**Kick-off: laser welder for mould repair**

Our dealers serve toolrooms that repair steel moulds with filler wire. They want a pulsed laser welder that they can deliver, set up and service themselves. We plan 200 a year. Works cost should stay near €7,500, so that a dealer can sell well below imported machines.

**Welding**
- 200 W mean power, pulses to 80 J, spot adjustable from 0.3 to 1.5 mm.
- Full power for up to 3 minutes at a time, and for half of any hour.
- Argon arrives in an 8 mm hose.

**Work**
- Moulds to 200 kg, from flat inserts to 230 mm tall, on a surface of at least 400 x 350 mm.
- Fine hand positioning over at least 110 x 80 mm.
- Under power, the spot moves over the mould by at least 80 mm across and 170 mm fore and aft, at 15 mm/s. Heights are set under power at 5 mm/s.
- The beam turns from plumb to level, left and right, for cavity walls.
- The welder sits on an adjustable stool and watches the spot magnified, eyes 1.05 to 1.5 m above the floor.

**Site**
- One single-phase 220 V, 32 A socket, 7 kW at most. A second 16 A socket is free for cooling.
- Everything passes a 900 mm door on its own wheels. No unit that moves alone exceeds 220 kg; there is no crane.

**Safety and service**
- IEC 60825-1 and IEC 60204-1. Stored voltage falls below 60 V within 5 s of switching off.
- A dealer's technician changes worn parts of the light source without realigning the optics.

**How we build**
We are a sheet-metal and machining shop. At this volume there is no money for casting or moulding tools, and only one fitter can align optics.

---

**What 200 W costs in heat and current**

The price settles the source. A fibre source with 80 J pulses would take most of €7,500, so I use a lamp-pumped Nd:YAG rod. It turns about 3.3% of its input into light, so 200 W needs 6 kW, or 6,000 / 220 = 27 A at a power factor of 1. With a 480 W control supply that makes about 6.5 kW.

An 80 J pulse takes about 80 / 0.033 = 2.4 kJ. Six 6,800 µF capacitors at 500 V hold 0.5 x 0.0408 x 500² = 5.1 kJ.

Nearly all the input becomes heat. Water at 17 L/min carries 6 kW away with a rise of 5 K. A bought chiller holds 3.6 kW for good, and its 15 L tank takes the rest: 2,400 W x 180 s / (15 x 4,186) = 7 K after three minutes. Half-time firing averages 3 kW.

**Why the mould stands on its own pedestal**

A table hung from the cabinet would put 245 kg, mould and lifting table together, about 334 mm ahead of the front casters: 2,400 x 0.334 = 800 N·m. Cabinet and boom, about 186 kg with their weight about 366 mm behind those casters, hold down only 670 N·m. It would tip. So there are three units: cabinet with boom, pedestal with table, and chiller. This also keeps each one light enough to roll.

**Motors on the beam, handwheels on the mould**

The powered movement could sit under the mould. But 170 mm of fore-and-aft travel carries the mould 85 mm off the middle, and the pedestal's feet, which must reach as far out as the table's edge, would have to stand 400 / 2 + 85 = 285 mm out, not 245 mm. I move the boom instead, and the microscope moves with it. The table keeps short hand travels of 122 x 90 mm.

All four slides share one drive: a 16 x 5 ball screw, with the same bearing block, end block and nut bracket. Twelve pieces need only three drawings. The table has handwheels; the boom has NEMA 23 steppers without encoders, because the welder steers by eye. A stepper's 0.55 N·m gives 0.55 x 2π x 0.9 / 0.005 = 620 N, for about 30 kg on rolling guides.

The boom slides run on size 15 profile rails. At full reach the boom and long slide hang about 305 mm ahead of the cross carriage: 30 x 9.81 x 0.305 = 90 N·m. Over rails 100 mm apart that is 450 N a block, small for a block rated above 10 kN.

**Two lifts that hold without a brake**

The table lifts about 45 kg of its own besides the mould: 245 x 9.81 = 2,400 N. A ball screw would run back under this and need a brake. A Tr20x4 screw has a slope of 4 / (π x 18) = 0.07, below the friction of steel on bronze, so it locks itself. At 30% efficiency it needs 2,400 x 0.004 / (2π x 0.3) = 5.1 N·m. A 120 W motor at 3,000 rpm through a 30:1 worm at 60% gives 6.9 N·m, or 3,200 N at 6 mm/s. The boom uses the same thread with 60 W, for 1,600 N against some 600 N.

Four shafts guide each lift, tied by a 12 mm steel yoke. At the table's far corner a centred mould is 76 mm off the pedestal's middle: 1,960 x 0.076 = 149 N·m, or 37 N·m for each 30 mm bush rated at 83. In the column, slides and shelf pull back with about 80 N·m: 20 N·m for each 25 mm bush rated at 43.

**Keeping the light in line**

The resonator lies in the boom on an extruded aluminium bed, 790 mm long. Its 7 mm deck carries the optics 45 mm below the beam, and its hollow takes hoses and leads. Bed and hood each need an extrusion die. Cast beams would need patterns and more machining.

Rod and lamp lie 18 mm apart in glass flow tubes inside a closed ceramic reflector. Stainless 304 end blocks and tube suit the deionised water. Each mirror mount has an 11 mm notch, so the 8 mm lamp draws out past the output mirror, which stays set. The safety shutter stands inside the resonator: shut, it stops the lasing and takes no beam.

The head hangs from a hollow 40 mm spigot in a split collar. Pins stop it at 90 degrees each way, and one M5 screw clamps it. A motorised expander sets the spot, and a 150 mm lens leaves about 130 mm free under the window.

**Sheet, plate and bar for 200 a year**

- Cabinet: laser-cut DC01, 1.5 mm for the walls, folded at 45 degrees so that each corner is part of an end wall. Posts of 30 mm tube carry the column.
- Sleeves and column housing: one sheet each, rolled at the corners, with one seam.
- Slide bases, carriages and table plates: milled 6061 plate. In the boom slides, datum pins set rails, bearing blocks and motor plate, so no one aligns those by gauge.
- Optics mounts: milled 6061, black anodised against stray light.
- Pedestal base: 12 mm steel plate, laser-cut with an ear at each corner for a foot.
- Beam screens: 3 mm aluminium sheet, black anodised, 400 mm wide and 1,300 mm high, folded back at the sides and screwed to a 10 mm steel foot.

**One loop to the boom**

A 42.5 mm conduit hangs from the boom's tail to the cabinet's lower rear. It holds two lamp leads, two water hoses, argon, earth, signals and the interlock. The 20 kV anode lead lies across it from the signal cable. Stepper leads rise through the column's bellows.

**Building it and getting back in**

The welded cabinet is coated, then filled. The column drive is lowered in as one unit, then come cap, slides and bed. The fitter aligns the optics on the open bed before the hood closes. For service the screen tips forward and the hood lifts off. Two screws a side free the pedestal's inner sleeve, which slides up and bares the drive.

**Check against the brief**

- 200 W, 80 J, spot 0.3 to 1.5 mm: to be tested.
- Full power for 3 minutes, half of each hour: met by calculation, with a 7 K rise, if the tank starts below 35 - 7 - 5 = 23 °C, as the flow switch trips at 35 °C; to be tested. Continuous full power is beyond the chiller.
- Argon: met, with an 8 mm push-in union.
- 200 kg: met for lift force and, with a centred mould, for the bushes. One slid on over the front edge could load each bush with 1,960 x (0.2 + 0.045) / 4 = 120 N·m, so the table must first be wound right back: 1,960 x (0.2 - 0.045) / 4 = 76 N·m against 83, to be tested. That leaves under a tenth, if all four share evenly, and a table left forward overloads them, so a second bush on each shaft has to be worked out. The table slides miss the 200 kg. With the table at either end of its X travel, two of the lower slide's four round-rail blocks take 1,960 / 4 + 1,960 x 0.061 / (2 x 0.212) = 770 N each, and the table's own weight besides, against a static rating near 1.2 kN. That is thin for a mould set down hard, and one that lands on the front edge puts 1,960 / 4 + 1,960 x 0.2 / (2 x 0.162) = 1,700 N on two blocks of the upper slide. Both slides need the boom's dearer size 15 profile rails, with the longer blocks set closer together to keep the hand travel. These blocks stand 45 - 28 = 17 mm lower, and the rails have no tapped ends for the stop washers, so packing and stops have to be worked out. Then the slides are to be tested; until then heavy moulds belong near mid-travel.
- Stability: met by calculation. A centred mould stays within 45 mm of the middle, fore and aft, but a heavy one set down on the front or rear edge would tip a pedestal with its feet inside the skirt, only 134 mm out. So the feet reach as far out as the table's edge ever does: 400 / 2 + 45 = 245 mm fore and aft, and 300 mm sideways, where the edge comes to 450 / 2 + 61 = 286 mm. The pedestal's own weight is the margin. A mould's whole weight on one foot bends its ear, 90 mm wide at the root, with 1,960 x 60 / (90 x 12² / 6) = 54 N/mm², under a quarter of the steel's yield. The ears cost foot room: pedal and shoe share the 424 mm between the left pads. They also crowd the cabinet, whose corner is about 8 mm from one of them, but a powered table would need 40 mm more.
- Mould height: met, from flat inserts to about 260 mm.
- Surface: met, 450 x 400 mm. Hand travel: met, 122 x 90 mm.
- Powered travel: met, 90 x 190 mm between limit switches, at 20 mm/s; lifts 6 mm/s.
- Beam to level both ways: met in part. The head turns 90 degrees each way, but a level beam lies at least 190 mm above the table, with its focus about 260 mm to the side. It reaches only tall moulds near the table's edge, or moulds on blocks; lower cavity walls are welded at up to about 45 degrees, with the mould set to one side. The microscope rolls with the head, so its eyepieces then stand one above the other, and viewing is awkward. The clamp's hold is to be tested. A level beam that misses the mould crosses the room at seated eye height: a metal screen stands on the floor on each side to stop it, at least 390 mm past the focus and wide and high enough for all the boom's travel. Even the 7 mm beam straight from the rod, which spreads least, is 7 x 390 / 150 = 18 mm wide there, so a pulse falls on (18 / 1.5)² = 144 times the area of the widest weld spot. The screens are to be tested at full power. Question to the buyer: will blocks or 45 degrees do for low moulds, with this view?
- Eye height: met, about 1.19 to 1.34 m. Moulds above some 110 mm need the boom raised, and the stool with it.
- Supply: not shown. About 6.5 kW leaves under a tenth, on an assumed lamp efficiency, and 32 A carries it only at a power factor above 6,480 / (220 x 32) = 0.92. The pulse supply's input power and power factor must be had from its maker; if they fall short, it needs a corrected input. The chiller has the 16 A socket.
- Door: met in part. Cabinet, pedestal and chiller roll through, the widest about 760 mm over the conduit loop. The two beam screens have no wheels and must be carried, at about 4.8 + 11.3 = 16 kg each. The buyer has yet to say whether that will do; if not, their feet need casters. Heaviest unit: about 186 kg by estimate, of 366 kg in all.
- Stored voltage: met, 33 ohm x 0.0408 F x ln(500 / 60) = 2.9 s.
- IEC 60825-1 and 60204-1: missed as drawn. A class 4 laser needs a remote interlock connector, which must be added to the safety relay's inputs. The main switch sits 0.26 m above the floor and must move up to at least 0.6 m. Then both standards are to be tested.
- Lamp change without realigning: provided for; to be tested.
- Cost: not costed; the parts list has to be priced against €7,500 before release. The lamp source, shared slide drive, handwheels, open-loop steppers and lack of moulds serve it.

One more hazard: the boom slides' side slots are about 18 mm high and let in grit, or a finger. Bellows beside each carriage must close them; how much longer that makes the slides has to be worked out. The rail blocks are sealed, but the slides need cleaning.

The model that follows still lacks the profile rails, bellows, second bushes, interlock connector and higher main switch. All hold up its release.

design.py (build123d, millimetres) builds the pieces and their assembly, and ends with product, the parts list, where each made piece names the folder of its shop programs. Its other words: bodies: what moves as one, the first standing still; joins: how the copies of a body hold; joints: a tree, each at 0 in the pose drawn; stops: copies that meet at the end of a range; couples: gears, screws, belts and cables; cables: drawn only; order: each copy with the way it comes from, and how far; show: about six seconds of the product at work; slings: cloth or cord fast to two bodies; carries: the load of its use; yearly: how many are made in a year; spec: the ratings, loads, sizes and flows of such a product; drives: what moves each axis; tools: tool points with their payload; tolerances: datums, sizes and fits that matter, by piece. Part 1 of 6:

FILE: design.py
"""Mould repair laser welder, 200 W pulsed Nd:YAG: power cabinet with a three-axis boom, lifting pedestal with XY table, chiller."""
import itertools
import math
from functools import cache

from build123d import *


UP, DOWN, RIGHT, LEFT, BACK, FRONT = (0, 0, 1), (0, 0, -1), (1, 0, 0), (-1, 0, 0), (0, 1, 0), (0, -1, 0)


def both(v, about=0):
    return (about - v, about + v)


def grid(x, y, z):
    """All points with these coordinates; each may be one number or several."""
    return list(itertools.product(*(v if isinstance(v, (tuple, list)) else (v,) for v in (x, y, z))))


def sin(degrees):
    return math.sin(math.radians(degrees))


def cos(degrees):
    return math.cos(math.radians(degrees))


def tan(degrees):
    return math.tan(math.radians(degrees))


# Metric screws: ISO 261 pitch, ISO 273 clearance hole, counterbore
PITCH = {3: 0.5, 4: 0.7, 5: 0.8, 6: 1, 8: 1.25, 10: 1.5, 12: 1.75, 16: 2}
CLEAR = {3: 3.4, 4: 4.5, 5: 5.5, 6: 6.6, 8: 9, 10: 11, 12: 13.5}
CBORE = {3: 6.5, 4: 8, 5: 10, 6: 11, 8: 15}
CLINCH = {3: (4.2, 6.3, 1.5), 4: (5.4, 7.9, 2), 5: (6.4, 8.7, 2), 6: (8.7, 11, 4)}  # hole, body and height of a clinch nut
LEAD_IN = 0.5
EDGE_BREAK = 0.35  # cut edges that a hand meets, on pieces too large to tumble
DOWEL, DOWEL_TIGHT, DOWEL_SLIP, DOWEL_POSITION = 5, 4.97, 5.02, 0.04  # ISO 2338 pin and its reamed holes

# Cabinet
CAB_X, CAB_Y = 10, 700
CAB_W, CAB_D, CAB_CORNER = 580, 880, 40
CAB_BOTTOM, CAB_TOP = 50, 655
SHEET, BEND_R, TOP_T, WALL_RETURN = 1.5, 1.5, 2, 15
ROOF = CAB_TOP - TOP_T
SLOPE, KNEE_Y = 20, -295
SLOPE_L = (CAB_D / 2 + KNEE_Y) / cos(SLOPE)
FLOOR_Z, FLOOR_T = 90, 3
CAB_CASTERS = (both(215), both(366))
CAB_FEET, CAB_FOOT_STEM = (both(210), both(245)), 40
DOOR_W, DOOR_H, DOOR_Y, DOOR_Z, DOOR_CUT = 680, 523, 23, 92, (130, 57)
DOOR_GAP, DOOR_RETURN, DOOR_RETURN_H, DOOR_PIN_Y, DOOR_PIN_IN = 1.5, 22.5, 400, 160, 12.5
LOUVRE_L, LOUVRE_W, LOUVRE_H = 88, 13, 4.5
LOUVRE_PITCH, LOUVRE_COUNT, LOUVRE_Z = (145, 20.5), (3, 19), 66
LATCH_IN, LATCH_Z, LATCH_HOLE, LATCH_SCREW = 31, 422, (42, 22), 25.5
PANEL_W, PANEL_H, PANEL_Z, PANEL_LAP = 396, 462, 344, 24
PANEL_SCREWS = (both(186), both(219))
REAR_H, REAR_Z, REAR_SCREWS = 290, 465, (both(186), both(133))
FANS, FAN_Z, FAN_SQUARE = both(85), 25, 105  # 120 mm fan standard
SOCKET_X, SOCKET_Z = 226, (162, 198, 234)  # GX16 sockets
SERVICE_Z, SERVICES = 165, {"water in": -190, "water out": -140, "pedal": -105, "gas": -70, "chiller": -25, "pedestal": 20, "mains": 70}
SERVICE_THREADS = {"pedestal": 28, "mains": 20}  # the others are M16
MAINS_PLUG, CHILLER_PLUG = (-300, 660, 32), (-640, 640, 26)
PEDAL_AT, PEDAL_SIZE = (-305, 60, 0), (120, 140, 95)
MAIN_RAIL_AT, MAIN_RAIL_POST_X, MAIN_RAIL_POST, BREAKER_WINDOW = (98, 262), 57, 65, (24.5, 56, 51)  # DIN 43880 modules
INNER_HOSE, OUTER_HOSE, HOSE_GRIP, GAS_TUBE = (11, 14), (13, 16), 10, 6  # hose tail and outside of the 10 and 12 mm hoses
EARTH_STUDS = {"mains": (45, 405, 0), "boom": (110, 415, 0), "rear": (-110, 412, 180), "front": (-110, -405, 180), "right": (245, -150, 90), "left": (-245, -150, 90)}  # x, y, way of the lug
CONDUIT_X, CONDUIT_SQUARE, CONDUIT_D, CONDUIT_STOP = 165, 44, 42.5, 2  # corrugated conduit NW 36
DESK_W, DESK_D, DESK_CORNER, DESK_T, DESK_AT = 540, 120, 35, 1, 76
DESK_SWITCHES, SWITCH_HOLE = {"stop": 192, "key": 122, "start": 52}, 22.3  # IEC 60947-5-1 holes
POST, POST_WALL, POST_R, POST_X, POST_Y = 30, 2, 3, 254, (-228, -8, 340)
BAR_T, DOOR_SWITCH_Z = 30, 470
BULKHEAD_Y, BULKHEAD_Z, BULKHEAD_T = POST_Y[0] - POST / 2, (130, 570), 2
GEAR_FACE, DIN_Z, DIN_SCREW_X = BULKHEAD_Y - BULKHEAD_T, 215, 160
DRIVER_X, DRIVER_Z, DRIVER_SPAN = (-135, -45, 45, 135), 360, 112
BOARD_W, BOARD_H, BOARD_T, BOARD_Z, BOARD_HOLES, BOARD_LIFT = 170, 100, 1.6, 495, ((-80, 0, 80), both(45)), 10
PLUGS = {"limits": (-66, 38), "pedestal": (-34, 38), "relay": (13, 38), "pedal": (32, 38), "flow": (49, 38), "supply": (64, 38), "fans": (75, -18),
         "table lift": (-64, -38), "boom lift": (-48, -38), "boom x": (-32, -38), "boom y": (-16, -38), "valve": (10, -38), "boom": (32, -38), "laser": (59, -38)}
GROMMETS = (both(200), (290, 440))
SHELF_Z, SHELF_W, SHELF_D, SHELF_Y, SHELF_T = 300, 538, POST_Y[2] - POST_Y[1] - POST, (POST_Y[1] + POST_Y[2]) / 2, 2
SUPPLY_FEET = (both(212), both(110))
SHELF_UNITS = {"bank": ((-110, 0), (both(112), both(60))), "simmer": ((150, -75), (both(82), 0)), "trigger": ((150, 75), (both(62), 0)),
               "dump relay": ((38, 75), (0, both(27))), "dump resistor": ((160, 6), (both(76), 0))}
BANK_COVER, BANK_COVER_T, BANK_POSTS, BANK_POST_H = (200, 262, 130), 1, (both(88), both(42)), 165
BANK_LEADS, BANK_GROMMET = ((29, 61), (-16, 59)), 12
FLOOR_UNITS, FLOW_PORT = {"valve": (-20, 385), "flow": (30, 340)}, 32

# Pedestal
BASE_W, BASE_R, BASE_Z, BASE_BEVEL, SKIRT_H, SKIRT_T = 480, 45, 155, 2, 36, 2
FEET, FOOT_BOSS_H, FOOT_PAD_H, FOOT_STEM = (both(300), both(245)), 36, 26, 92  # as far out as the table's edge ever comes
BASE_CASTERS = (both(120), both(120))
CASTER_BOSS_H, BASE_CASTER = 70, (70, 50, 20)  # height, wheel, stem: 3 mm off the floor, and the feet wind up 16
PENDANT_Z, PENDANT_SIZE, PENDANT_MAGNET = 560, (80, 100, 50), (30, 10)
BASE_WAY, BASE_WAY_D, BASE_JUNCTION, JUNCTION_EAR = (-45, -120), 24, (-60, 90), 28
INNER_SLEEVE, OUTER_SLEEVE = (336, 322, 25, 347), (346, 332, 30, 335)  # width, depth, corner radius, height
PILLAR, PILLAR_H = 25, 335
PILLARS = (both(INNER_SLEEVE[0] / 2 - SHEET - PILLAR / 2), both(120))
SLEEVE_SCREW_Z = 30  # with these four screws out, the inner sleeve slides up and bares the drive
TOP_PLATE, TOP_PLATE_Z = (380, 366, 24), 592
LUG = (34, 30, 6)
LUGS = (both(OUTER_SLEEVE[0] / 2 - SHEET - LUG[0] / 2), both(70))
PLATE = 12
GUIDE_Z = BASE_Z + PILLAR_H

# Lift drives, measured from the face of the plate that carries the thrust bearing
TABLE_LIFT = dict(d=20, shafts=(both(105), both(100)), shaft=30, yoke=105, screw=245, motor=(56, 115), range=[-77, 110], switches=(31, 224))
BOOM_LIFT = dict(d=20, shafts=(both(63), both(63)), shaft=25, yoke=227, screw=277, motor=(52, 70), range=[-20, 135], switches=(95, 256))
LIFT_PITCH, SHAFT_STUD, SHAFT_PILOT, SHAFT_SCREW_SINK = 4, 12, (BOOM_LIFT["shaft"] + 0.02, 2), 8.2
LIFT_STOP = (10.5, 28, 4)  # washer DIN 6340
THRUST = (15, 35, 15.9)  # bearing 3202
THRUST_NUT = dict(d=25, face=21, high=5, slot=(4, 2))  # lock nut KM2 DIN 981, M15 x 1
THRUST_SINK, HOUSING_D, HOUSING_H = 3, 90, 18
HOUSING_SCREWS, GEARMOTOR_SCREWS, LIFT_NUT_SCREWS = (both(26), both(26)), (both(38), both(12)), (both(17), both(17))
BUSHES = {25: dict(d=40, seat=40.1, length=112, flange=50, thick=8, square=36.1, m=5),  # LMK25LUU, 43 Nm static moment
          30: dict(d=45, seat=45.1, length=123, flange=58, thick=10, square=42.4, m=6)}  # LMK30LUU, 83 Nm
SWITCH_POST, SWITCH_POST_H, SWITCH_POST_Y, YOKE_WAIST = 20, 272, -70, 55

# XY stage
STAGE_Z, STAGE_W, STAGE_D, STAGE_T, STAGE_GAP, STAGE_R = TOP_PLATE_Z + PLATE, 350, 300, 16, 45, 20
SADDLE_Z = STAGE_Z + STAGE_T + STAGE_GAP
TABLE_Z = SADDLE_Z + PLATE + STAGE_GAP
TABLE_W, TABLE_D, TABLE_X, TABLE_Y = 450, 400, -8, 10
TABLE_HOLES = [*grid((-204, -102, 0, 102, 204), both(177), PLATE), *grid(both(204), both(59), PLATE)]
FIXTURE_HOLES = (both(20), -107)
STAGE_SCREWS = [*grid(both(150), 0, 0), *grid(both(58), both(100), 0)]
TABLE_SLIDES = {"y": dict(gauge=106, blocks=77.5, rail=290, holes=both(75), fixed=117, span=238, wheel=93),
                "x": dict(gauge=81, blocks=89, rail=345, holes=(-150, 0, 150), fixed=137, span=301, wheel=104)}
ROUND_BLOCK, ROUND_BLOCK_HOLES, ROUND_RAIL_HOLES, ROUND_RAIL_Z = 45, (32, 30), 30, 25  # SBR16
RAIL_STOP = (6.6, 22, 3)
WHEEL_D, WHEEL_T, WHEEL_BORE, CRANK_R = 50, 24, 15, 17
BUTTON_BOX_SCREWS = (-212, both(22, 100))

# Ball screw drives, measured from the inner face of the fixed block
AXIS_H, LEAD, BLOCK_W, BLOCK_TOP, BLOCK_SCREW_X = 22.5, 5, 64, 16.5, 23
FIXED_T, END_T, BRACKET_T, RETAINER_T, RETAINER_SCREW_X, CLAMP_Y = 28, 20, 30, 4, 21, 22
BALL_NUT_SEAT, BALL_NUT_SQUARE = 28.2, 26.8  # SFU1605 flange, 38 mm circle
PAIR, END_BEARING = (10, 26, 16), (10, 26, 8)  # 7000 pair, 6000
PAIR_NIP = 0.3  # the outer rings stand proud of their block, so that the retainer clamps them
MOTOR_Y, MOTOR_SQUARE, MOTOR_PILOT, MOTOR_PLATE_W, MOTOR_PLATE_SCREW_X = 79, 47.14, 38.1, 100, 41  # NEMA 23
COUPLING_Y, COUPLING_SCREWS = 43, (50, 63)

# Column
COLUMN_Y = CAB_Y + (POST_Y[0] + POST_Y[1]) / 2
COLUMN = (200, 250, 15, 87)
COLUMN_BOLTS, COLUMN_OPENING = (both(70), both((POST_Y[1] - POST_Y[0]) / 2)), (170, 186)
FRAME_T, FRAME_SCREWS = 10, [*grid(both(91), both(95), 0), *grid(0, both(116), 0)]
BELLOWS_Z, BELLOWS_H, BELLOWS_FOLDS = CAB_TOP + COLUMN[3] + FRAME_T, 76, 10
CAP_Z, CAP_T, TONGUE_W = BELLOWS_Z + BELLOWS_H + FRAME_T, 20, 160
COLUMN_WAY, COLUMN_SLOT = (24, 70), (22, 42)  # for cables
CHEEK_Y, CHEEK_L, CHEEK_SCREWS = 205, 76, (-22, 0, 22)
CHEEK_DOWELS, DOWEL_DEPTH = both(33), 8

# Boom slides, measured from the outer face of the far end cap
SLIDE_W, SLIDE_H, SLIDE_FLOOR, END_CAP_T, SIDE_T, SIDE_H = 142, 76, 10, 10, 2, 48
DOME_R, DOME_H, DOME_W = 270, 72, 112
CROSS_SLIDE = dict(length=410, carriage=146, at=108, range=[-20, 80], rail=280, mounts=(both(25), (84, 172)), mount=6)
BOOM_X, CROSS_Y, CROSS_Z, LONG_Y = 30, 900, 785, 585
WING_X, WING_SCREWS = 66.5, (-42, -14, 14, 42)
LONG_SLIDE = dict(length=640, carriage=200, at=185, range=[-60, 140], rail=460, mounts=(WING_SCREWS, both(WING_X, CROSS_Y - LONG_Y)), mount=5)
DRIVE_ROOM, RAIL_X, RAIL_START, RAIL_PITCH, RAIL_BLOCK_L, RAIL_BLOCK_H, RAIL_BLOCK_SQUARE = 157, 50, 12, 60, 61, 28, 26  # HGR15
END_CAP_SCREW_X, SIDE_SCREW_Z, CARRIAGE_GRIP = 60, (16, 38), 20.5
SLIDE_SHELF_T = 16
FLUTE_W, FLUTE_DEPTH, FLUTE_PITCH, FLUTE_COUNT = 4, 0.5, 20, 30
RAIL_W, DATUM_IN, DATUM_H = 15, 50, 3.5
BUMPER, BUMPER_X = (4.2, 12, 8), 26.5
SWITCH_GROOVE, SWITCH_Z, SWITCH_EYE = 15, 3.5, 8

# Boom, measured from the back of the nose plate and the underside of the bed
RISER_L, RISER_Y, BED_SCREWS = 300, 700, (-135, 0, 135)
BOOM_Y, BOOM_Z = 196, CROSS_Z + 2 * SLIDE_H + PLATE
BOOM_L, BOOM_W, BOOM_H, BOOM_R, BED_H, END_PLATE_T = 790, 122, 148, 24, 78, 10
DECK, DECK_T, BED_WALL, BED_FOOT, HOOD_WALL, BEAM = 58, 7, 4, 5, 2.5, 103
BED_PORTS, HOOD_PORTS = (both(52), (10, 49)), (both(34), 141)
GAS_PORT, KNOB, CONDUIT_Z = (-2, 29), (30, 68), 30
HEAD_LEAD, SCREEN_LEAD = (-46, 127), (-48, 104)
DECK_EARTH, STRAP_EARTH, HOOD_RIB_Z, HOOD_SWITCH_Y, HOOD_SWITCH_SCREWS = (-38, 245), (-40, 385), 136.5, 200, both(22)
EXPANDER_Y, CHAMBER_Y, MIRROR_Y, POINTER_Y = 75, 490, 190, 742
DECK_SLOTS = [(-34, 424, 20, 44), (-34, 576, 20, 52), (-36, 298, 18, 44), (35, 715, 20, 50), (36, 280, 18, 70), (36, 150, 18, 50)]
DECK_JUNCTION = (36, 210)
DECK_SLOT_R, EXPANDER_SEAT, ABOVE_DECK, MOUNT_FOOT = 6.5, 38.1, BEAM - DECK, 9
POST_SCREWS, HOLDER_SCREW_X, SHUTTER_SCREWS, SHUTTER_PIVOT = (both(16), -8), 37, (-39, both(24)), 30
ADJUSTERS, PULLS, TILT_Y, TILT_T = ((17, 17), (-17, -17), (17, -17)), ((17, 0), (0, -17)), 16, 8
SHUTTER_Y, BLADE_OPEN, BLADE_SWING, BLADE_L = CHAMBER_Y + MIRROR_Y - 1.75, 39, 30, 48  # the blade drops in front of the rear mirror, over the whole bore of its post
BALL_TIP, BALL_SEAT, LAMP_NOTCH = 1.5, 2, 11
SPRING = dict(wire=0.8, outer=6.2, coils=5, free=14, fitted=10)
LAMP_X, CHAMBER_HALF, END_BLOCK, TUBE_D, TUBE_L, LAMP_ARC = 18, 91, (64, 37, 58), 50, 124, 120
CHAMBER_X, ROD_END, REFLECTOR_D = LAMP_X / 2, 73, 41.4
FLOW_TUBE, FLOW_TUBE_SEAT = (11, 13, TUBE_L + 2), (13.5, 1.5)
WATER_ROOM = (LAMP_X + FLOW_TUBE[0], 46, 4)  # an upright oblong: it feeds both flow tubes and, past the rim, the jacket round the reflector
FERRULE_FLANGE, DUST_SLEEVE = (15, 2), (9, 12, MIRROR_Y - CHAMBER_HALF + 4.5)
CHAMBER_BOLTS, GLAND_SCREW_Z, PORT = (both(26, CHAMBER_X), 85), 22, (74, 13.5)
TIE_RODS, SEAL_GROOVE, BACKUP_RING = (both(18, CHAMBER_X), both(24)), 2.6, (7.2, 10.2, 3)
TERMINAL_Y, TERMINAL_SCREW_X, TERMINAL_BORE, TERMINAL_SLIT = 128, 9, 5.02, 1
LEAD_POST_Y, LEAD_POST_H, LUG_ANGLE = 152, 14, 25
GUARD_AT, GUARD_SIZE, GUARD_T, GUARD_POSTS, GUARD_POST_H = (12, 141), (74, 90, 58), 2, (-25, both(18)), 58
INSULATOR_L, INSULATOR_T, INSULATOR_SCREWS = 336, 16, [*grid(CHAMBER_X - 24, both(GUARD_AT[1]), 0), *grid(CHAMBER_X + 24, both(36), 0)]
SCREEN_TILT, SCREEN_AT, SCREEN_T, SCREEN_SCREWS, STAND_T = 32, (4, 165), 30, (both(20), 45), 4
HINGE_AT, HINGE_LEAF, HINGE_SCREWS, STAND_SCREWS = (-15, 154), 2, (both(22), 141), (both(9), 3)

# Head, measured from where the beam turns down
HEAD_Y, HEAD_W, HEAD_FRONT, HEAD_BACK, HEAD_LOW, HEAD_HIGH, FACE_T = 38, 72, -32, 39, -38, 48, 6
NOSE = BOOM_Y - END_PLATE_T - HEAD_Y
COLLAR_D, COLLAR_T, SPIGOT_D, NECK_SQUARE, FACE_CHAMFER = 70, 24, 40, 41, 4
STOP_PIN, STOP_PIN_HOLE, STOP_PIN_X, STOP_PIN_Y = 6, 5.97, 26, 3.1
COLLAR_SLIT, NECK_PILOT, MICROSCOPE_SEAT, BARREL_THREAD, RING_THREAD = 2, 36, 44.1, 32, 47
LENS_THREAD, LENS_Z, LOCK_RING_H = 42, 9, 7.5
COLLAR_SCREWS, COLLAR_CLAMP = ((-26, -9), (-9, -26), (12, -25)), 25.5
FACE_SCREWS, HEAD_ADJUSTERS, HEAD_PULL, WEDGE_Y = (both(16), both(31)), ((-14, 15), (14, 15), (-14, -15)), (-5, 5), -28
BARREL_D, BARREL_L, EYE_ANGLE, EYE_X, EYE_ROOT = 50, 88, 40, 32, (-48, 60)
LAMP_STUD, SHUTTER_WAY_Z = (28, 39), 29
LAMP_WAY, NOZZLE_WAY = (-0.6, 0, -0.8), (0.66, -0.1, -0.74)
GOOSENECK = [(4, 0), (20, 10), (48, 25), (92, 6), (111, -35), (88, -98), (52, -155)]
GAS_HOSE = [(0, -16, 0), (-14, -30, 0), (-49, -37, 2), (-93, -42, 14), (-130, -54, 30), (-151, -68, 25), (-151, -77, 0), (-134, -81, -26)]

# Chiller
CHILLER_AT, CHILLER_W, CHILLER_D, CHILLER_H = (-577, 647, 100), 500, 685, 683
CHILLER_CORD = (148, CHILLER_D / 2 + 20, 110)
CHILLER_PORTS, CHILLER_TAIL = grid((150, 40), CHILLER_D / 2, 380), 35
CHILLER_CASTERS, CHILLER_FAN = (both(215), both(265)), (100, 115)

# Beam screens, on the floor on each side
BEAM_SCREEN, BEAM_SCREEN_AT = (400, 1300, 3), (700, 65)  # width, height and sheet; x and y of the face
BEAM_SCREEN_FOOT, BEAM_SCREEN_SCREWS = (360, 400, 10), ((-140, 0, 140), 30)


# ---------------------------------------------------------------- Features
ON_FACE = (Align.CENTER, Align.CENTER, Align.MIN)
IN_FACE = (Align.CENTER, Align.CENTER, Align.MAX)


def facing(points, way):
    """A place at each point, with its z along way."""
    return [Location(Plane(p, BACK if abs(way[0]) > 0.9 else UP if abs(way[0]) > 0.1 else RIGHT, way)) for p in points]


def block(x, y, z, mode=Mode.ADD):
    with Locations((min(x), min(y), min(z))):
        Box(abs(x[1] - x[0]), abs(y[1] - y[0]), abs(z[1] - z[0]), align=Align.MIN, mode=mode)


def slab(points, way, w, d, h, r=0, mode=Mode.ADD):
    """A rectangle with round corners at each point, extruded along way."""
    with BuildSketch(*facing(points, way)) as sketch:
        RectangleRounded(w, d, r) if r else Rectangle(w, d)
    extrude(sketch.sketch, h, dir=way, mode=mode)


def prism(plane, corners, length, mode=Mode.ADD):
    with BuildSketch(plane) as sketch:
        Polygon(*corners, align=None)
    extrude(sketch.sketch, length, dir=plane.z_dir, mode=mode)


def turned(profile, mode=Mode.ADD):
    """Revolves a profile of (radius, z) about z."""
    with BuildSketch(Plane.XZ) as sketch:
        Polygon(*profile, align=None)
    revolve(sketch.sketch, Axis.Z, mode=mode)


def boss(points, way, d, h):
    with Locations(*facing(points, way)):
        Cylinder(d / 2, h, align=ON_FACE)


def hexagon(points, way, across, h, mode=Mode.ADD):
    with BuildSketch(*facing(points, way)) as sketch:
        RegularPolygon(across / 2, 6, major_radius=False)
    extrude(sketch.sketch, h, dir=way, mode=mode)


def holes(points, way, d, depth):
    """Holes into a face that looks along way."""
    with Locations(*facing(points, way)):
        Cylinder(d / 2, depth, align=IN_FACE, mode=Mode.SUBTRACT)


def tapped(points, way, m, depth, pitch=None):
    """Blind tapped holes: the thread, and the drilled core two pitches deeper."""
    pitch = pitch or PITCH[m]
    holes(points, way, m, depth)
    holes(points, way, m - pitch, depth + 2 * pitch)


def counterbored(points, way, m, depth, sink=None):
    holes(points, way, CLEAR[m], depth)
    holes(points, way, CBORE[m], sink or m + 0.5)


def seat(points, way, d, depth):
    """A fitted bore with a lead-in."""
    holes(points, way, d, depth)
    with Locations(*facing(points, way)):
        Cone(d / 2, d / 2 + LEAD_IN, LEAD_IN, align=IN_FACE, mode=Mode.SUBTRACT)


def around(points, dx, dy):
    """A rectangle of four points about each point."""
    return [q for x, y, z in points for q in grid(both(dx / 2, x), both(dy / 2, y), z)]


def level(points, z):
    return [(x, y, z) for x, y, _ in points]


def octagon(w, d, corner):
    x, y = w / 2, d / 2
    return [(x - corner, -y), (x, corner - y), (x, y - corner), (x - corner, y), (corner - x, y), (-x, y - corner), (-x, corner - y), (corner - x, -y)]


def bend(plane, a, b, angle, t=SHEET, r=BEND_R):
    """Bends the sheet that lies on plane along its edge a to b (metal to the left). Gives the plane of the next flat, with y leading away."""
    along = (Vector(*b) - Vector(*a)).normalized()
    middle = plane.from_local_coords((Vector(*a) + Vector(*b)) / 2)
    hinge = -(plane.x_dir * along.X + plane.y_dir * along.Y)
    centre = middle + plane.z_dir * (t + r if angle > 0 else -r)
    axis = hinge * math.copysign(1, angle)
    with BuildSketch(Plane(middle + plane.z_dir * t / 2, hinge, plane.z_dir.cross(hinge))) as edge:
        Rectangle((Vector(*b) - Vector(*a)).length, t)
    revolve(edge.sketch, Axis(centre, axis), abs(angle))
    spin = Axis((0, 0, 0), axis)
    return Plane(centre + (middle - centre).rotate(spin, abs(angle)), hinge, plane.z_dir.rotate(spin, abs(angle)))


def flange(plane, a, b, angle, length, t=SHEET, r=BEND_R):
    half = math.dist(a, b) / 2
    prism(bend(plane, a, b, angle, t, r), [(-half, 0), (half, 0), (half, length), (-half, length)], t)


# ---------------------------------------------------------------- Standard parts
CAP_HEAD = {3: 5.5, 4: 7, 5: 8.5, 6: 10, 8: 13, 10: 16}
BUTTON_HEAD = {3: 5.7, 4: 7.6, 5: 9.5, 6: 10.5}
NUT_FLATS = {4: 7, 5: 8, 6: 10, 8: 13, 10: 16, 12: 18, 16: 24, 20: 30}
NUT_HEIGHTS = {"ISO4032": 0.92, "ISO4035": 0.5, "ISO10511": 1.25}  # in diameters


@cache
def make_standard(code):
    kind, size = code.split()
    d, length = (*(float(v) for v in size.lstrip("M").split("x")), 0)[:2]
    r = d / 2
    shank = [(0, -length), (0.78 * r, -length), (r, 0.22 * r - length), (r, 0)]
    with BuildPart() as part:
        if kind == "ISO4762":
            head = CAP_HEAD[d] / 2
            turned([*shank, (head, 0), (head, 0.9 * d), (0.9 * head, d), (0, d)])
            hexagon(grid(0, 0, d), DOWN, 0.8 * d, 0.55 * d, Mode.SUBTRACT)
        elif kind == "ISO7380":
            head = BUTTON_HEAD[d] / 2
            turned([*shank, (head, 0), (head, 0.09 * d), (0.8 * head, 0.34 * d), (0.45 * head, 0.55 * d), (0, 0.55 * d)])
            hexagon(grid(0, 0, 0.55 * d), DOWN, 0.6 * d, 0.35 * d, Mode.SUBTRACT)
        elif kind == "TAPPING":
            turned([(0, -length), (0.3, -length), (r, 2.3 - length), (r, 0), (2.75, 0), (2.75, 1.4), (1.8, 2.4), (0, 2.4)])
        elif kind == "ISO4026":
            turned([*shank, (0, 0)])
            hexagon(grid(0, 0, 0), DOWN, r, r, Mode.SUBTRACT)
        elif kind == "ROD":
            turned([*shank, (0, 0)])
        elif kind == "CLINCH":
            hole, body, high = CLINCH[d]
            turned([(r, -0.9), (hole / 2, -0.9), (hole / 2, 0), (body / 2, 0), (body / 2, high), (r, high)])
        elif kind in NUT_HEIGHTS:
            high = NUT_HEIGHTS[kind] * d
            hexagon(grid(0, 0, 0), UP, NUT_FLATS[d], high)
            holes(grid(0, 0, 0), DOWN, d, high)
        elif kind == "ISO2338":
            turned([(0, 0), (r - 0.4, 0), (r, 0.4), (r, length - 0.4), (r - 0.4, length), (0, length)])
        elif kind == "ORING":
            Torus(r + length / 2, length / 2)
    return part.part


@cache
def make_ring(bore, outside, width):
    """A plain ring or disc: bearing ring, washer, tube, spring, window."""
    with BuildPart() as part:
        boss(grid(0, 0, 0), UP, outside, width)
        if bore:
            holes(grid(0, 0, 0), DOWN, bore, width)
    return part.part


@cache
def make_panel_nut(d, across, high):
    with BuildPart() as part:
        hexagon(grid(0, 0, 0), UP, across, high)
        holes(grid(0, 0, 0), DOWN, d, high)
    return part.part


@cache
def make_standoff(m, across, high):
    with BuildPart() as part:
        hexagon(grid(0, 0, 0), UP, across, high)
        boss(grid(0, 0, 0), DOWN, m, 2 * m)
        holes(grid(0, 0, high), UP, m, 2.5 * m)
    return part.part


# ---------------------------------------------------------------- Cabinet
def roof(y):
    """Height of the top's underside."""
    return ROOF - max(KNEE_Y - y, 0) * tan(SLOPE)


def end_wall(height, window_z, window_h, screws):
    """An end wall in the plane y = 0 with its two corner chamfers; height(y) is its upper edge."""
    setback = (BEND_R + SHEET) * tan(22.5)
    half, facet, leg = CAB_W / 2 - CAB_CORNER - setback, CAB_CORNER * math.sqrt(2) - 2 * setback, WALL_RETURN - setback
    h0, h1, h2 = (height(y) - CAB_BOTTOM for y in (0, CAB_CORNER - 2 * setback, CAB_CORNER + WALL_RETURN))
    face = Plane((0, 0, CAB_BOTTOM), LEFT, BACK)
    prism(face, [(-half, 0), (half, 0), (half, h0), (-half, h0)], SHEET)
    for side in (1, -1):
        corner = bend(face, *[(side * half, 0), (side * half, h0)][::side], 45)
        foot = side * h0 / 2
        prism(corner, [(foot, 0), (foot, facet), (foot - side * h1, facet), (-foot, 0)], SHEET)
        back = bend(corner, *[(foot, facet), (foot - side * h1, facet)][::side], 45)
        foot = side * h1 / 2
        prism(back, [(foot, 0), (foot, leg), (foot - side * h2, leg), (-foot, 0)], SHEET)
    slab(grid(0, 0, window_z), BACK, PANEL_W - 2 * PANEL_LAP, window_h - 2 * PANEL_LAP, SHEET, 6, Mode.SUBTRACT)
    holes(grid(screws[0], 0, [window_z + z for z in screws[1]]), FRONT, CLINCH[5][0], SHEET)


def front_wall_blank():
    with BuildPart() as part:
        end_wall(lambda y: roof(y - CAB_D / 2), PANEL_Z, PANEL_H, PANEL_SCREWS)
        holes(grid(SOCKET_X, 0, SOCKET_Z), FRONT, 16.3, SHEET)
    return part.part


def make_front_wall():
    with BuildPart() as part:
        add(front_wall_blank())
        chamfer(part.faces().sort_by(Axis.Z)[0].edges(), EDGE_BREAK)
    return part.part


def make_rear_wall():
    with BuildPart() as part:
        end_wall(lambda y: ROOF, REAR_Z, REAR_H, REAR_SCREWS)
        for name, x in SERVICES.items():
            holes(grid(-x, 0, SERVICE_Z), FRONT, SERVICE_THREADS.get(name, 16) + 0.3, SHEET)
        holes(grid(-CONDUIT_X, 0, SERVICE_Z), FRONT, CONDUIT_D, SHEET)
        slab(grid(-MAIN_RAIL_AT[0] - BREAKER_WINDOW[0], 0, MAIN_RAIL_AT[1]), BACK, *BREAKER_WINDOW[1:], SHEET, 1, Mode.SUBTRACT)
        holes(grid(both(MAIN_RAIL_POST_X, -MAIN_RAIL_AT[0]), 0, MAIN_RAIL_AT[1]), FRONT, 5.2, SHEET)
        holes(grid(both(CONDUIT_SQUARE / 2, -CONDUIT_X), 0, both(CONDUIT_SQUARE / 2, SERVICE_Z)), FRONT, CLINCH[4][0], SHEET)
    return part.part


def door_outline(gap=0):
    x, top = DOOR_W / 2 + gap, DOOR_H + gap
    return [(-x, 0), (x, 0), (x, top), (DOOR_CUT[0] - x, top), (-x, top - DOOR_CUT[1])]


def make_side_frame():
    y = CAB_D / 2 - CAB_CORNER - WALL_RETURN
    with BuildPart() as part:
        prism(Plane.YZ, [(-y, CAB_BOTTOM), (y, CAB_BOTTOM), (y, ROOF), (KNEE_Y, ROOF), (-y, roof(-y))], SHEET)
        prism(Plane.YZ, [(DOOR_Y + u, DOOR_Z + v) for u, v in door_outline(DOOR_GAP)], SHEET, Mode.SUBTRACT)
    return part.part


def make_cabinet_top():
    setback = TOP_T * tan(SLOPE / 2)
    x, rear, knee, reach = CAB_W / 2, CAB_D / 2, KNEE_Y + setback, SLOPE_L - setback
    corner = reach - CAB_CORNER / cos(SLOPE)
    with BuildPart() as part:
        prism(Plane.XY, [(-x, knee), (x, knee), (x, rear - CAB_CORNER), (x - CAB_CORNER, rear), (CAB_CORNER - x, rear), (-x, rear - CAB_CORNER)], TOP_T)
        desk = bend(Plane.XY, (-x, knee), (x, knee), -SLOPE, TOP_T, TOP_T)
        prism(desk, [(-x, 0), (x, 0), (x, corner), (x - CAB_CORNER, reach), (CAB_CORNER - x, reach), (-x, corner)], TOP_T)
        with BuildSketch(desk):
            with Locations(*[(-at, DESK_AT - setback) for at in DESK_SWITCHES.values()]):
                Circle(SWITCH_HOLE / 2)
        extrude(amount=TOP_T, mode=Mode.SUBTRACT)
        slab(grid(0, COLUMN_Y - CAB_Y, 0), UP, *COLUMN_OPENING, TOP_T, 4, Mode.SUBTRACT)
        holes(grid(COLUMN_BOLTS[0], POST_Y[:2], 0), DOWN, 11, TOP_T)
    return part.part


def floor_nuts(z):
    """Clinch nuts by their thread: pulse supply, door pins, valve and flow switch."""
    return {6: grid(SUPPLY_FEET[0], [SHELF_Y + y for y in SUPPLY_FEET[1]], z), 5: grid(both(CAB_W / 2 - DOOR_PIN_IN), both(DOOR_PIN_Y, DOOR_Y), z),
            4: [p for x, y in FLOOR_UNITS.values() for p in grid(x, both(20, y), z)]}


def gear_plate_nuts():
    return {4: [*grid(both(DIN_SCREW_X), 0, DIN_Z), *grid(DRIVER_X, 0, both(DRIVER_SPAN / 2, DRIVER_Z))], 3: grid(BOARD_HOLES[0], 0, [BOARD_Z + z for z in BOARD_HOLES[1]])}


def shelf_nuts():
    return {4: [(at[0] + u, at[1] + v, -SHELF_T) for at, feet in SHELF_UNITS.values() for u, v, _ in grid(*feet, 0)]}


def clinch_holes(nuts, way, t):
    for m, points in nuts.items():
        holes(points, way, CLINCH[m][0], t)


def make_cabinet_floor():
    with BuildPart() as part:
        with BuildSketch() as plan:
            Polygon(*octagon(CAB_W - 2 * SHEET, CAB_D - 2 * SHEET, CAB_CORNER), align=None)
            with Locations(*grid(*CAB_CASTERS, 0)):
                Circle(CLEAR[12] / 2, mode=Mode.SUBTRACT)
        extrude(plan.sketch, -FLOOR_T)
        clinch_holes(floor_nuts(0), UP, FLOOR_T)
    return part.part


def frame_post(length):
    with BuildPart() as part:
        with BuildSketch():
            RectangleRounded(POST, POST, POST_R)
            RectangleRounded(POST - 2 * POST_WALL, POST - 2 * POST_WALL, POST_R - POST_WALL, mode=Mode.SUBTRACT)
        extrude(amount=length)
    return part.part


def make_front_post():
    return frame_post(ROOF - BAR_T - FLOOR_Z)


def make_rear_post():
    with BuildPart() as part:
        add(frame_post(ROOF - FLOOR_Z))
        holes(grid(0, -POST / 2, both(12, DOOR_SWITCH_Z)), FRONT, 6.1, POST_WALL)  # rivet nuts of the door switch
    return part.part


def make_cross_bar():
    with BuildPart() as part:
        Box(2 * POST_X + POST, POST, BAR_T, align=ON_FACE)
        tapped(grid(COLUMN_BOLTS[0], 0, BAR_T), UP, 8, 16)
    return part.part


def make_gear_plate():
    with BuildPart() as part:
        block(both(POST_X + 5), (-BULKHEAD_T, 0), BULKHEAD_Z)
        clinch_holes(gear_plate_nuts(), BACK, BULKHEAD_T)
        holes(grid(GROMMETS[0], 0, GROMMETS[1]), BACK, 50, BULKHEAD_T)
    return part.part


def make_cabinet_shelf():
    x, y = SHELF_W / 2 - 10, SHELF_D / 2 - 2 * SHELF_T
    deck = Plane.XY.offset(-SHELF_T)
    with BuildPart() as part:
        block(both(x), both(y), (-SHELF_T, 0))
        flange(deck, (-x, -y), (x, -y), -90, 16, SHELF_T, SHELF_T)
        flange(deck, (x, y), (-x, y), -90, 16, SHELF_T, SHELF_T)
        clinch_holes(shelf_nuts(), DOWN, SHELF_T)
    return part.part


def louvre_places():
    return [((i - 1) * LOUVRE_PITCH[0], LOUVRE_Z + k * LOUVRE_PITCH[1]) for i in range(LOUVRE_COUNT[0]) for k in range(LOUVRE_COUNT[1])]


def door_blank(hand):
    """The folded door before its louvres; its outside looks along +z. hand: 1 right, -1 left."""
    setback, leg = BEND_R + SHEET, DOOR_RETURN - BEND_R - SHEET
    x, inner, top = DOOR_W / 2, DOOR_W / 2 - setback, DOOR_H - setback
    notch = DOOR_RETURN_H + 8
    outline = [(-inner, setback), (inner, setback), (inner, notch), (x, notch), (x, top), (DOOR_CUT[0] - x - 7, top), (-x, DOOR_H - DOOR_CUT[1]), (-x, notch), (-inner, notch)]
    returns = [((8 - inner, setback), (inner - 8, setback)), ((inner, 11), (inner, DOOR_RETURN_H)), ((inner - 8, top), (DOOR_CUT[0] - x, top)), ((-inner, DOOR_RETURN_H), (-inner, 11))]
    with BuildPart() as part:
        prism(Plane.XY, [(hand * u, v) for u, v in outline], SHEET)
        for edge in returns:
            flange(Plane.XY, *[(hand * u, v) for u, v in edge][::hand], -90, leg)
        slab(grid(both(x - LATCH_IN), LATCH_Z, 0), UP, *LATCH_HOLE, SHEET, mode=Mode.SUBTRACT)
        holes(grid(both(x - LATCH_IN - LATCH_SCREW), LATCH_Z, 0), DOWN, 2.3, SHEET)
        holes(grid(both(DOOR_PIN_Y), 0, -DOOR_PIN_IN), FRONT, 10, SHEET)
    return part.part


def louvred_door(hand):
    with BuildPart() as hood:
        prism(Plane.YZ.offset(-LOUVRE_L / 2), [(-LOUVRE_W / 2, 0), (LOUVRE_W / 2, 0), (-LOUVRE_W / 2, LOUVRE_H)], LOUVRE_L)
        prism(Plane.XZ.offset(-LOUVRE_W), [(-LOUVRE_L / 2, 0), (LOUVRE_L / 2, 0), (0, LOUVRE_L / 2)], 2 * LOUVRE_W, Mode.INTERSECT)
    with BuildPart() as part:
        add(door_blank(hand))
        with Locations(*[(x, y, SHEET) for x, y in louvre_places()]):
            add(hood.part)
        with Locations(*louvre_places()):
            add(hood.part, mode=Mode.SUBTRACT)
    return part.part


def make_right_door():
    return louvred_door(1)


def make_left_door():
    return louvred_door(-1)


def make_front_panel():
    with BuildPart() as part:
        with BuildSketch():
            RectangleRounded(PANEL_W, PANEL_H, 4)
            with Locations(*grid(*PANEL_SCREWS, 0)):
                Circle(3.1, mode=Mode.SUBTRACT)
        extrude(amount=TOP_T)
    return part.part


def make_rear_panel():
    with BuildPart() as part:
        with BuildSketch():
            RectangleRounded(PANEL_W, REAR_H, 4)
            with Locations(*grid(*REAR_SCREWS, 0)):
                Circle(3.1, mode=Mode.SUBTRACT)
            with Locations(*grid(FANS, FAN_Z, 0)):
                Circle(57, mode=Mode.SUBTRACT)
                with GridLocations(FAN_SQUARE, FAN_SQUARE, 2, 2):
                    Circle(CLEAR[4] / 2, mode=Mode.SUBTRACT)
        extrude(amount=TOP_T)
    return part.part


def switch_plate_blank():
    with BuildPart() as part:
        with BuildSketch() as plan:
            Rectangle(DESK_W, DESK_D)
            chamfer(plan.vertices().group_by(Axis.Y)[0], DESK_CORNER)
            with Locations(*grid(list(DESK_SWITCHES.values()), 0, 0)):
                Circle(SWITCH_HOLE / 2 + 0.2, mode=Mode.SUBTRACT)
        extrude(amount=DESK_T)
    return part.part


def make_switch_plate():
    with BuildPart() as part:
        add(switch_plate_blank())
        chamfer(part.faces().sort_by(Axis.Z)[-1].outer_wire().edges(), EDGE_BREAK)
    return part.part


def make_control_board():
    with BuildPart() as part:
        with BuildSketch():
            Rectangle(BOARD_W, BOARD_H)
            with Locations(*grid(*BOARD_HOLES, 0)):
                Circle(1.6, mode=Mode.SUBTRACT)
        extrude(amount=BOARD_T)
    return part.part


def make_bank_cover():
    """A hood over the capacitors' bus bars; the underside of its roof is z = 0."""
    w, d, h = BANK_COVER
    setback = 2 * BANK_COVER_T
    x, y = w / 2 - setback, d / 2 - setback
    with BuildPart() as part:
        block(both(x), both(y), (0, BANK_COVER_T))
        for s in (1, -1):
            flange(Plane.XY, (s * (1 - x), -s * y), (s * (x - 1), -s * y), -90, h - setback, BANK_COVER_T, BANK_COVER_T)
            flange(Plane.XY, (s * x, s * (1 - y)), (s * x, s * (y - 1)), -90, h - setback, BANK_COVER_T, BANK_COVER_T)
        holes(grid(*BANK_POSTS, 0), DOWN, CLEAR[4], BANK_COVER_T)
        holes(grid(*BANK_LEADS, 0), DOWN, BANK_GROMMET, BANK_COVER_T)
    return part.part


# ---------------------------------------------------------------- Bought parts of the cabinet
@cache
def make_caster_fork(high, wheel, stem, brake=False):
    axle, trail = wheel / 2 - high, wheel / 3
    with BuildPart() as part:
        boss(grid(0, 0, 0), UP, 12, stem)
        boss(grid(0, 0, 0), DOWN, 48, 16)
        for y in (-17, 14.5):
            prism(Plane.XZ.offset(y), [(-16, -15), (16, -15), (trail + 10, axle), (trail + 5, axle - 9), (trail - 8, axle - 9)], 2.5)
        boss(grid(trail, -20, axle), BACK, 10, 40)
        if brake:
            prism(Plane.XZ.offset(-11), [(15, -13), (42, -13), (60, -45), (68, -45), (68, -48), (58, -48), (40, -16), (15, -16)], 22)
    return part.part


@cache
def make_caster_wheel(wheel):
    r = wheel / 2
    with BuildPart() as part:
        turned([(5.1, -14.4), (r - 12, -14.4), (r - 11, -12), (r - 3, -12), (r, -8), (r, 8), (r - 3, 12), (r - 11, 12), (r - 12, 14.4), (5.1, 14.4)])
    return part.part


def make_door_latch():
    """Flush slide latch; its bolt points along +x."""
    with BuildPart() as part:
        slab(grid(-2, 0, 0), UP, 58, 30, 2, 2)
        block((-2, LATCH_HOLE[0] / 2 - 0.2), both(10.8), (-12, 0))
        block((15, LATCH_IN + 7), both(8), (-2 * SHEET - 4, -2 * SHEET))
        block((1, 13), both(8), (-9, 2), Mode.SUBTRACT)
        block((-18, -2), both(9), (1.2, 2), Mode.SUBTRACT)
        holes(grid(-LATCH_SCREW, 0, 0), DOWN, 3.2, 2)
    return part.part


def switch_body():
    """Bezel, M22 barrel and contact block of a panel switch."""
    turned([(0, -42), (10, -42), (10, -16), (11, -16), (11, 0), (14.5, 0), (14.5, 5), (12.5, 8), (0, 8)])


def make_stop_button():
    with BuildPart() as part:
        switch_body()
        boss(grid(0, 0, 8), UP, 24, 12)
    return part.part


def make_stop_mushroom():
    with BuildPart() as part:
        boss(grid(0, 0, 0), UP, 18, 5)
        boss(grid(0, 0, 5), UP, 40, 11)
        fillet(part.edges().sort_by(Axis.Z)[-1], 6)
    return part.part


def make_key_switch():
    with BuildPart() as part:
        switch_body()
        boss(grid(0, 0, 8), UP, 21, 9)
    return part.part


def make_switch_key():
    with BuildPart() as part:
        block(both(4), both(1), (0, 8))
        slab(grid(0, -2.5, 17), BACK, 24, 22, 5, 8)
        holes(grid(0, -2.5, 22), FRONT, 5, 5)
    return part.part


def make_start_button():
    with BuildPart() as part:
        switch_body()
        boss(grid(0, 0, 8), UP, 19, 3)
    return part.part


def make_pendant():
    """Its magnet is at x = 0; the two buttons work the boom lift."""
    w, d, h = PENDANT_SIZE
    with BuildPart() as part:
        slab(grid(-w / 2, 0, 0), DOWN, w, d, h, 5)
        boss(grid(both(16, -w / 2), -34, 0), UP, 16, 3)
        holes(grid(0, 0, -h / 2), RIGHT, PENDANT_MAGNET[0] + 0.2, PENDANT_MAGNET[1])
    return part.part


def make_pendant_magnet():
    with BuildPart() as part:
        boss(grid(0, 0, 0), UP, *PENDANT_MAGNET)
    return part.part


def make_joystick():
    with BuildPart() as part:
        turned([(0, 0), (18, 0), (16, 6), (5, 18), (5, 34), (9, 40), (9, 50), (5, 55), (0, 55)])
    return part.part


def make_foot_pedal():
    """Base and guard, open toward the welder."""
    w, d, h = PEDAL_SIZE
    with BuildPart() as part:
        slab(grid(0, d / 2, h / 2), FRONT, w, h, d, 12)
        slab(grid(0, d / 2 - 20, h / 2), FRONT, w - 6, h - 6, d, 9, Mode.SUBTRACT)
        prism(Plane.YZ.offset(-w), [(-d / 2, 15), (-20, h), (-d / 2, h)], 2 * w, Mode.SUBTRACT)
    return part.part


def make_pedal_treadle():
    with BuildPart() as part:
        prism(Plane.YZ.offset(-35), [(-60, 3), (45, 3), (45, 30), (-60, 16)], 70)
    return part.part


def make_socket(d, pins):
    r = d / 2
    with BuildPart() as part:
        turned([(0, -12), (r, -12), (r, 0), (r + 2.5, 0), (r + 2.5, 2), (r, 2), (r, 9), (r - 1.7, 9), (r - 1.7, 2), (0, 2)])
        boss([((r - 5) * sin(360 * k / pins), (r - 5) * cos(360 * k / pins), 2) for k in range(pins)], UP, 1.5, 6)
    return part.part


def make_bulkhead_union():
    inner, outer = INNER_HOSE[0] / 2, OUTER_HOSE[0] / 2
    with BuildPart() as part:
        hexagon(grid(0, 0, 0), UP, 22, 6)
        turned([(0, -24), (inner, -24), (inner, -12), (8, -12), (8, 0), (outer, 6), (outer, 28), (0, 28)])
        holes(grid(0, 0, 28), UP, 9, 52)
    return part.part


def make_gas_union():
    with BuildPart() as part:
        hexagon(grid(0, 0, 0), UP, 22, 6)
        turned([(0, -24), (6, -24), (6, -12), (8, -12), (8, 0), (7, 6), (7, 16), (0, 16)])
        holes(grid(0, 0, 16), UP, 4, 40)
        holes(grid(0, 0, 16), UP, 8.1, 16)
        holes(grid(0, 0, -24), DOWN, GAS_TUBE + 0.1, HOSE_GRIP)
    return part.part


def make_hose_clamp(tail, hose):
    """An ear clamp, with the end of the hose that it squeezes onto the tail."""
    with BuildPart() as part:
        boss(grid(0, 0, 0), DOWN, hose, HOSE_GRIP)
        boss(grid(0, 0, -1.5), DOWN, hose + 1.4, 7)
        block((0, hose / 2 + 3), both(2.5), (-8.5, -1.5))
        holes(grid(0, 0, 0), UP, tail, HOSE_GRIP)
    return part.part


def make_mains_gland(cord=14):
    with BuildPart() as part:
        hexagon(grid(0, 0, 0), UP, 27, 5)
        turned([(0, -12), (10, -12), (10, 5), (13, 7), (13, 22), (9, 28), (0, 28)])
        holes(grid(0, 0, 28), UP, cord + 0.2, 40)
    return part.part


def make_conduit_fitting():
    with BuildPart() as part:
        slab(grid(0, 0, 0), UP, 56, 56, 4, 5)
        boss(grid(0, 0, 4), UP, 47, 24)
        boss(grid(0, 0, 0), DOWN, CONDUIT_D - 0.6, 5)  # lines the wall's cut edge
        holes(grid(0, 0, 28), UP, CONDUIT_D + 0.4, 28 - CONDUIT_STOP)
        holes(grid(0, 0, 28), UP, CONDUIT_D - 3, 33)
        holes(around(grid(0, 0, 0), CONDUIT_SQUARE, CONDUIT_SQUARE), DOWN, CLEAR[4], 4)
    return part.part


def make_rivet_nut():
    with BuildPart() as part:
        turned([(2, -10), (3.05, -10), (3.05, 0), (4.5, 0), (4.5, 0.8), (2.3, 0.8), (2.3, -4), (2, -4)])
    return part.part


def make_earth_stud():  # ISO 13918
    with BuildPart() as part:
        turned([(0, 0), (3.25, 0), (3.25, 1), (2.5, 1), (2.5, 9.4), (1.9, 10), (0, 10)])
    return part.part


def make_earth_lug():
    with BuildPart() as part:
        boss(grid(0, 0, 0), UP, 11, 1)
        block((4, 12), both(3), (0, 1))
        boss(grid(10, 0, 3.2), RIGHT, 6, 9)
        holes(grid(0, 0, 0), DOWN, 5.3, 1)
    return part.part


def make_grommet(hole=50, bore=42, wall=BULKHEAD_T):
    r = hole / 2
    with BuildPart() as part:
        turned([(bore / 2, -2), (r + 1, -2), (r + 1, 0), (r, 0), (r, wall), (r + 3, wall), (r + 3, wall + 2), (bore / 2, wall + 2)])
    return part.part


def make_edge_guard(w, length):
    with BuildPart() as part:
        for z, more, high, mode in ((0, 0, PLATE, Mode.ADD), ((-1.5, PLATE), 2, 1.5, Mode.ADD), (-1.5, -3, PLATE + 3, Mode.SUBTRACT)):
            with BuildSketch(*facing(grid(0, 0, z), UP)):
                SlotOverall(length + more, w + more, rotation=90)
            extrude(amount=high, mode=mode)
    return part.part


def make_fan():
    with BuildPart() as part:
        slab(grid(0, 0, 0), UP, 120, 120, 38, 6)
        holes(grid(0, 0, 0), DOWN, 115, 38)
        holes(around(grid(0, 0, 0), FAN_SQUARE, FAN_SQUARE), DOWN, 4, 38)
        boss(grid(0, 0, 0), UP, 48, 34)
        block(both(58), both(3), (0, 3))
        block(both(3), both(58), (0, 3))
        with Locations(*[Rot(0, 0, 72 * k) * Pos(37, 0, 20) * Rot(35, 0, 0) for k in range(5)]):
            Box(36, 28, 1.5)
    return part.part

def make_fan_guard():
    with BuildPart() as part:
        with BuildSketch():
            for r in range(56, 8, -9):
                Circle(r)
                Circle(r - 2, mode=Mode.SUBTRACT)
            for angle in both(45):
                Rectangle(146, 2, rotation=angle)
            with GridLocations(FAN_SQUARE, FAN_SQUARE, 2, 2):
                Circle(4.5)
                Circle(CLEAR[4] / 2, mode=Mode.SUBTRACT)
        extrude(amount=2)
    return part.part


def make_device_rail(screw_x):  # EN 60715 top hat, 35 x 7.5
    half = [(13.5, 0), (13.5, 6.5), (17.5, 6.5), (17.5, 7.5), (12.5, 7.5), (12.5, 1)]
    with BuildPart() as part:
        prism(Plane.YZ.offset(-screw_x - 8), [*half, *[(-y, z) for y, z in half[::-1]]], 2 * screw_x + 16)
        holes(grid(both(screw_x), 0, 0), DOWN, CLEAR[4], 1)
    return part.part


@cache
def make_rail_device(w, h, deep, poles, toggle=False):
    """A device that clips on the top hat rail, with a row of screw terminals above and below."""
    with BuildPart() as part:
        block(both(w / 2), both(h / 2), (4, deep - 14))
        block(both(w / 2), both(h / 2 - 16), (4, deep))
        block(both(w / 2), both(17.5), (6.5, 7.5), Mode.SUBTRACT)
        block(both(w / 2), both(15.5), (4, 6.5), Mode.SUBTRACT)
        holes(grid([w * ((k + 0.5) / poles - 0.5) for k in range(poles)], both(h / 2 - 8), deep - 14), UP, 5, 5)
        if toggle:
            block(both(w / 2 - 3), (2, 9), (deep, deep + 10))
    return part.part


@cache
def make_driver(deep):
    with BuildPart() as part:
        block(both(17), both(62), (0, 3))
        block(both(17), both(48), (3, deep))
        block((-2, 10), both(38), (deep, deep + 10))
        slab(grid(-15, [12 * k for k in range(-3, 4)], 3), UP, 4, 6, deep, mode=Mode.SUBTRACT)
        holes(grid(0, both(DRIVER_SPAN / 2), 0), DOWN, CLEAR[4], 3)
    return part.part


def make_pulse_supply():
    """Its right face has the lamp terminals on their insulating board, the mains terminals, four round plugs and a fan."""
    with BuildPart() as part:
        block(both(200), both(145), (0, 180))
        block(both(222), both(130), (0, 3))
        holes(grid(*SUPPLY_FEET, 0), DOWN, CLEAR[6], 3)
        slab(grid(200, 10, 130), RIGHT, 100, 70, 3)
        slab([(203, 10, 130), (200, -100, 130)], RIGHT, 72, 32, 18)
        boss(grid(200, (-65, -30, 5, 40), 55), RIGHT, 22, 24)
        boss(grid(200, 103, 110), RIGHT, 76, 4)
        slab(grid(204, 103, [110 + 9 * k for k in range(-2, 3)]), LEFT, 56, 5, 4, mode=Mode.SUBTRACT)
    return part.part


def make_capacitor_bank():
    cans = grid(both(45), (-85, 0, 85), 3)
    with BuildPart() as part:
        slab(grid(0, 0, 0), UP, 240, 270, 3, 5)
        boss(cans, UP, 76, 145)
        boss([(x + dx, y, 148) for x, y, _ in cans for dx in both(16)], UP, 12, 6)
        slab(grid((-61, -29, 29, 61), 0, 154), UP, 16, 200, 3)
        holes(grid(*SHELF_UNITS["bank"][1], 0), DOWN, CLEAR[4], 3)
        boss(grid(*BANK_POSTS, 3), UP, 10, 7)
        holes(grid(*BANK_POSTS, 0), DOWN, 4, 10)
    return part.part


def make_simmer_unit():
    with BuildPart() as part:
        slab(grid(0, 0, 0), UP, 180, 110, 3, 4)
        block(both(70), both(50), (3, 20))
        block((-65, -5), both(35), (20, 75))
        boss(grid((20, 52), -35, 33), BACK, 28, 70)
        holes(grid(*SHELF_UNITS["simmer"][1], 0), DOWN, CLEAR[4], 3)
    return part.part


def make_trigger_transformer():
    with BuildPart() as part:
        slab(grid(0, 0, 0), UP, 140, 60, 3, 4)
        slab(grid(0, -20, 40), BACK, 104, 76, 40, 12)
        slab(grid(-35, 0, 72), RIGHT, 84, 92, 70, 25)
        holes(grid(*SHELF_UNITS["trigger"][1], 0), DOWN, CLEAR[4], 3)
    return part.part


def make_dump_relay():
    with BuildPart() as part:
        slab(grid(0, 0, 0), UP, 24, 66, 3, 6)
        boss(grid(0, 0, 0), UP, 40, 50)
        boss(grid(0, both(10), 50), UP, 14, 10)
        holes(grid(*SHELF_UNITS["dump relay"][1], 0), DOWN, CLEAR[4], 3)
    return part.part


def make_dump_resistor():
    with BuildPart() as part:
        slab(grid(0, 0, 0), UP, 165, 30, 3, 3)
        block(both(68), both(15), (3, 60))
        holes(grid(*SHELF_UNITS["dump resistor"][1], 0), DOWN, CLEAR[4], 3)
    return part.part


@cache
def make_inline_unit(coil, bore, port):
    """Gas valve or flow switch: a ported body on a foot, with its coil or contact on top."""
    with BuildPart() as part:
        slab(grid(0, 0, 0), UP, 52, 24, 3, 3)
        block(both(13), both(20), (3, 30))
        boss(grid(0, 0, 30), UP, 24, coil)
        boss(grid(0, port, 17), FRONT, INNER_HOSE[0], 2 * port)
        holes(grid(0, port, 17), BACK, bore, 2 * port)
        holes(grid(both(20), 0, 0), DOWN, CLEAR[4], 3)
    return part.part


def make_junction_box():
    with BuildPart() as part:
        slab(grid(0, 0, 0), UP, 30, 44, 26, 3)
        slab(grid(0, 0, 0), UP, 12, 2 * JUNCTION_EAR + 10, 3, 3)
        holes(grid(0, both(JUNCTION_EAR), 0), DOWN, CLEAR[4], 3)
    return part.part


def make_mains_plug(collar):  # IEC 60309
    r = collar / 2
    with BuildPart() as part:
        turned([(0, 0), (r / 2, 0), (r - 10, 25), (r, 45), (r + 3.5, 100), (r, 100), (r, 145), (r - 2.5, 145), (r - 2.5, 102), (0, 102)])
        boss([(0.44 * r * cos(angle), 0.44 * r * sin(angle), 102) for angle in (30, 150, 270)], UP, 6, 40)
    return part.part


def make_door_switch():
    with BuildPart() as part:
        block(both(12), both(18), (0, 14))
        boss(grid(12, 0, 7), RIGHT, 7, CAB_W / 2 - POST_X - 12)
        holes(grid(0, both(12), 0), DOWN, CLEAR[4], 14)
    return part.part


# ---------------------------------------------------------------- Lift drives, shared by pedestal and column
def drive_seat(way):
    """Bearing recess and screw holes in a drive plate whose bearing face is z = 0 and looks along way"""
    holes(grid(0, 0, 0), way, 28, PLATE)
    seat(grid(0, 0, 0), way, THRUST[1], THRUST_SINK)
    holes(grid(*HOUSING_SCREWS, 0), way, 6, PLATE)
    holes(grid(*GEARMOTOR_SCREWS, 0), way, 5, PLATE)
    holes(grid(0, SWITCH_POST_Y, 0), way, CLEAR[8], PLATE)


def bush_seats(lift):
    centres, bush = grid(*lift["shafts"], PLATE), BUSHES[lift["shaft"]]
    seat(centres, UP, bush["seat"], PLATE)
    holes(around(centres, bush["square"], bush["square"]), UP, bush["m"], PLATE)


def make_thrust_housing():
    r, bore, deep = HOUSING_D / 2, THRUST[1] / 2, THRUST[2] - THRUST_SINK
    with BuildPart() as part:
        turned([(bore + LEAD_IN, 0), (r - 1, 0), (r, 1), (r, HOUSING_H - 1), (r - 1, HOUSING_H), (14, HOUSING_H), (14, deep), (bore, deep), (bore, LEAD_IN)])
        counterbored(grid(*HOUSING_SCREWS, HOUSING_H), UP, 6, HOUSING_H)
    return part.part


def yoke(lift):
    x, y = lift["shafts"][0][1], lift["shafts"][1][1]
    with BuildPart() as part:
        with BuildSketch():
            RectangleRounded(2 * x + 36, 2 * y + 36, 12)
            with Locations(*grid(0, both(YOKE_WAIST + 50), 0)):
                RectangleRounded(2 * x - 60, 100, 12, mode=Mode.SUBTRACT)
            Circle(17.3, mode=Mode.SUBTRACT)
        extrude(amount=PLATE)
        holes(grid(*lift["shafts"], 0), DOWN, CLEAR[8], PLATE)
        holes(grid(*LIFT_NUT_SCREWS, 0), DOWN, CLEAR[6], PLATE)
    return part.part


def make_table_yoke():
    return yoke(TABLE_LIFT)


def make_boom_yoke():
    return yoke(BOOM_LIFT)


def lift_shaft(lift, length, top):
    """Its shoulder is z = 0, with the profile top above it and an M8 hole in the lower end."""
    r = lift["shaft"] / 2
    turned([(0, -length), (r - 1, -length), (r, 1 - length), (r, -0.5), (r - 0.5, 0), *top])
    tapped(grid(0, 0, -length), DOWN, 8, 16)
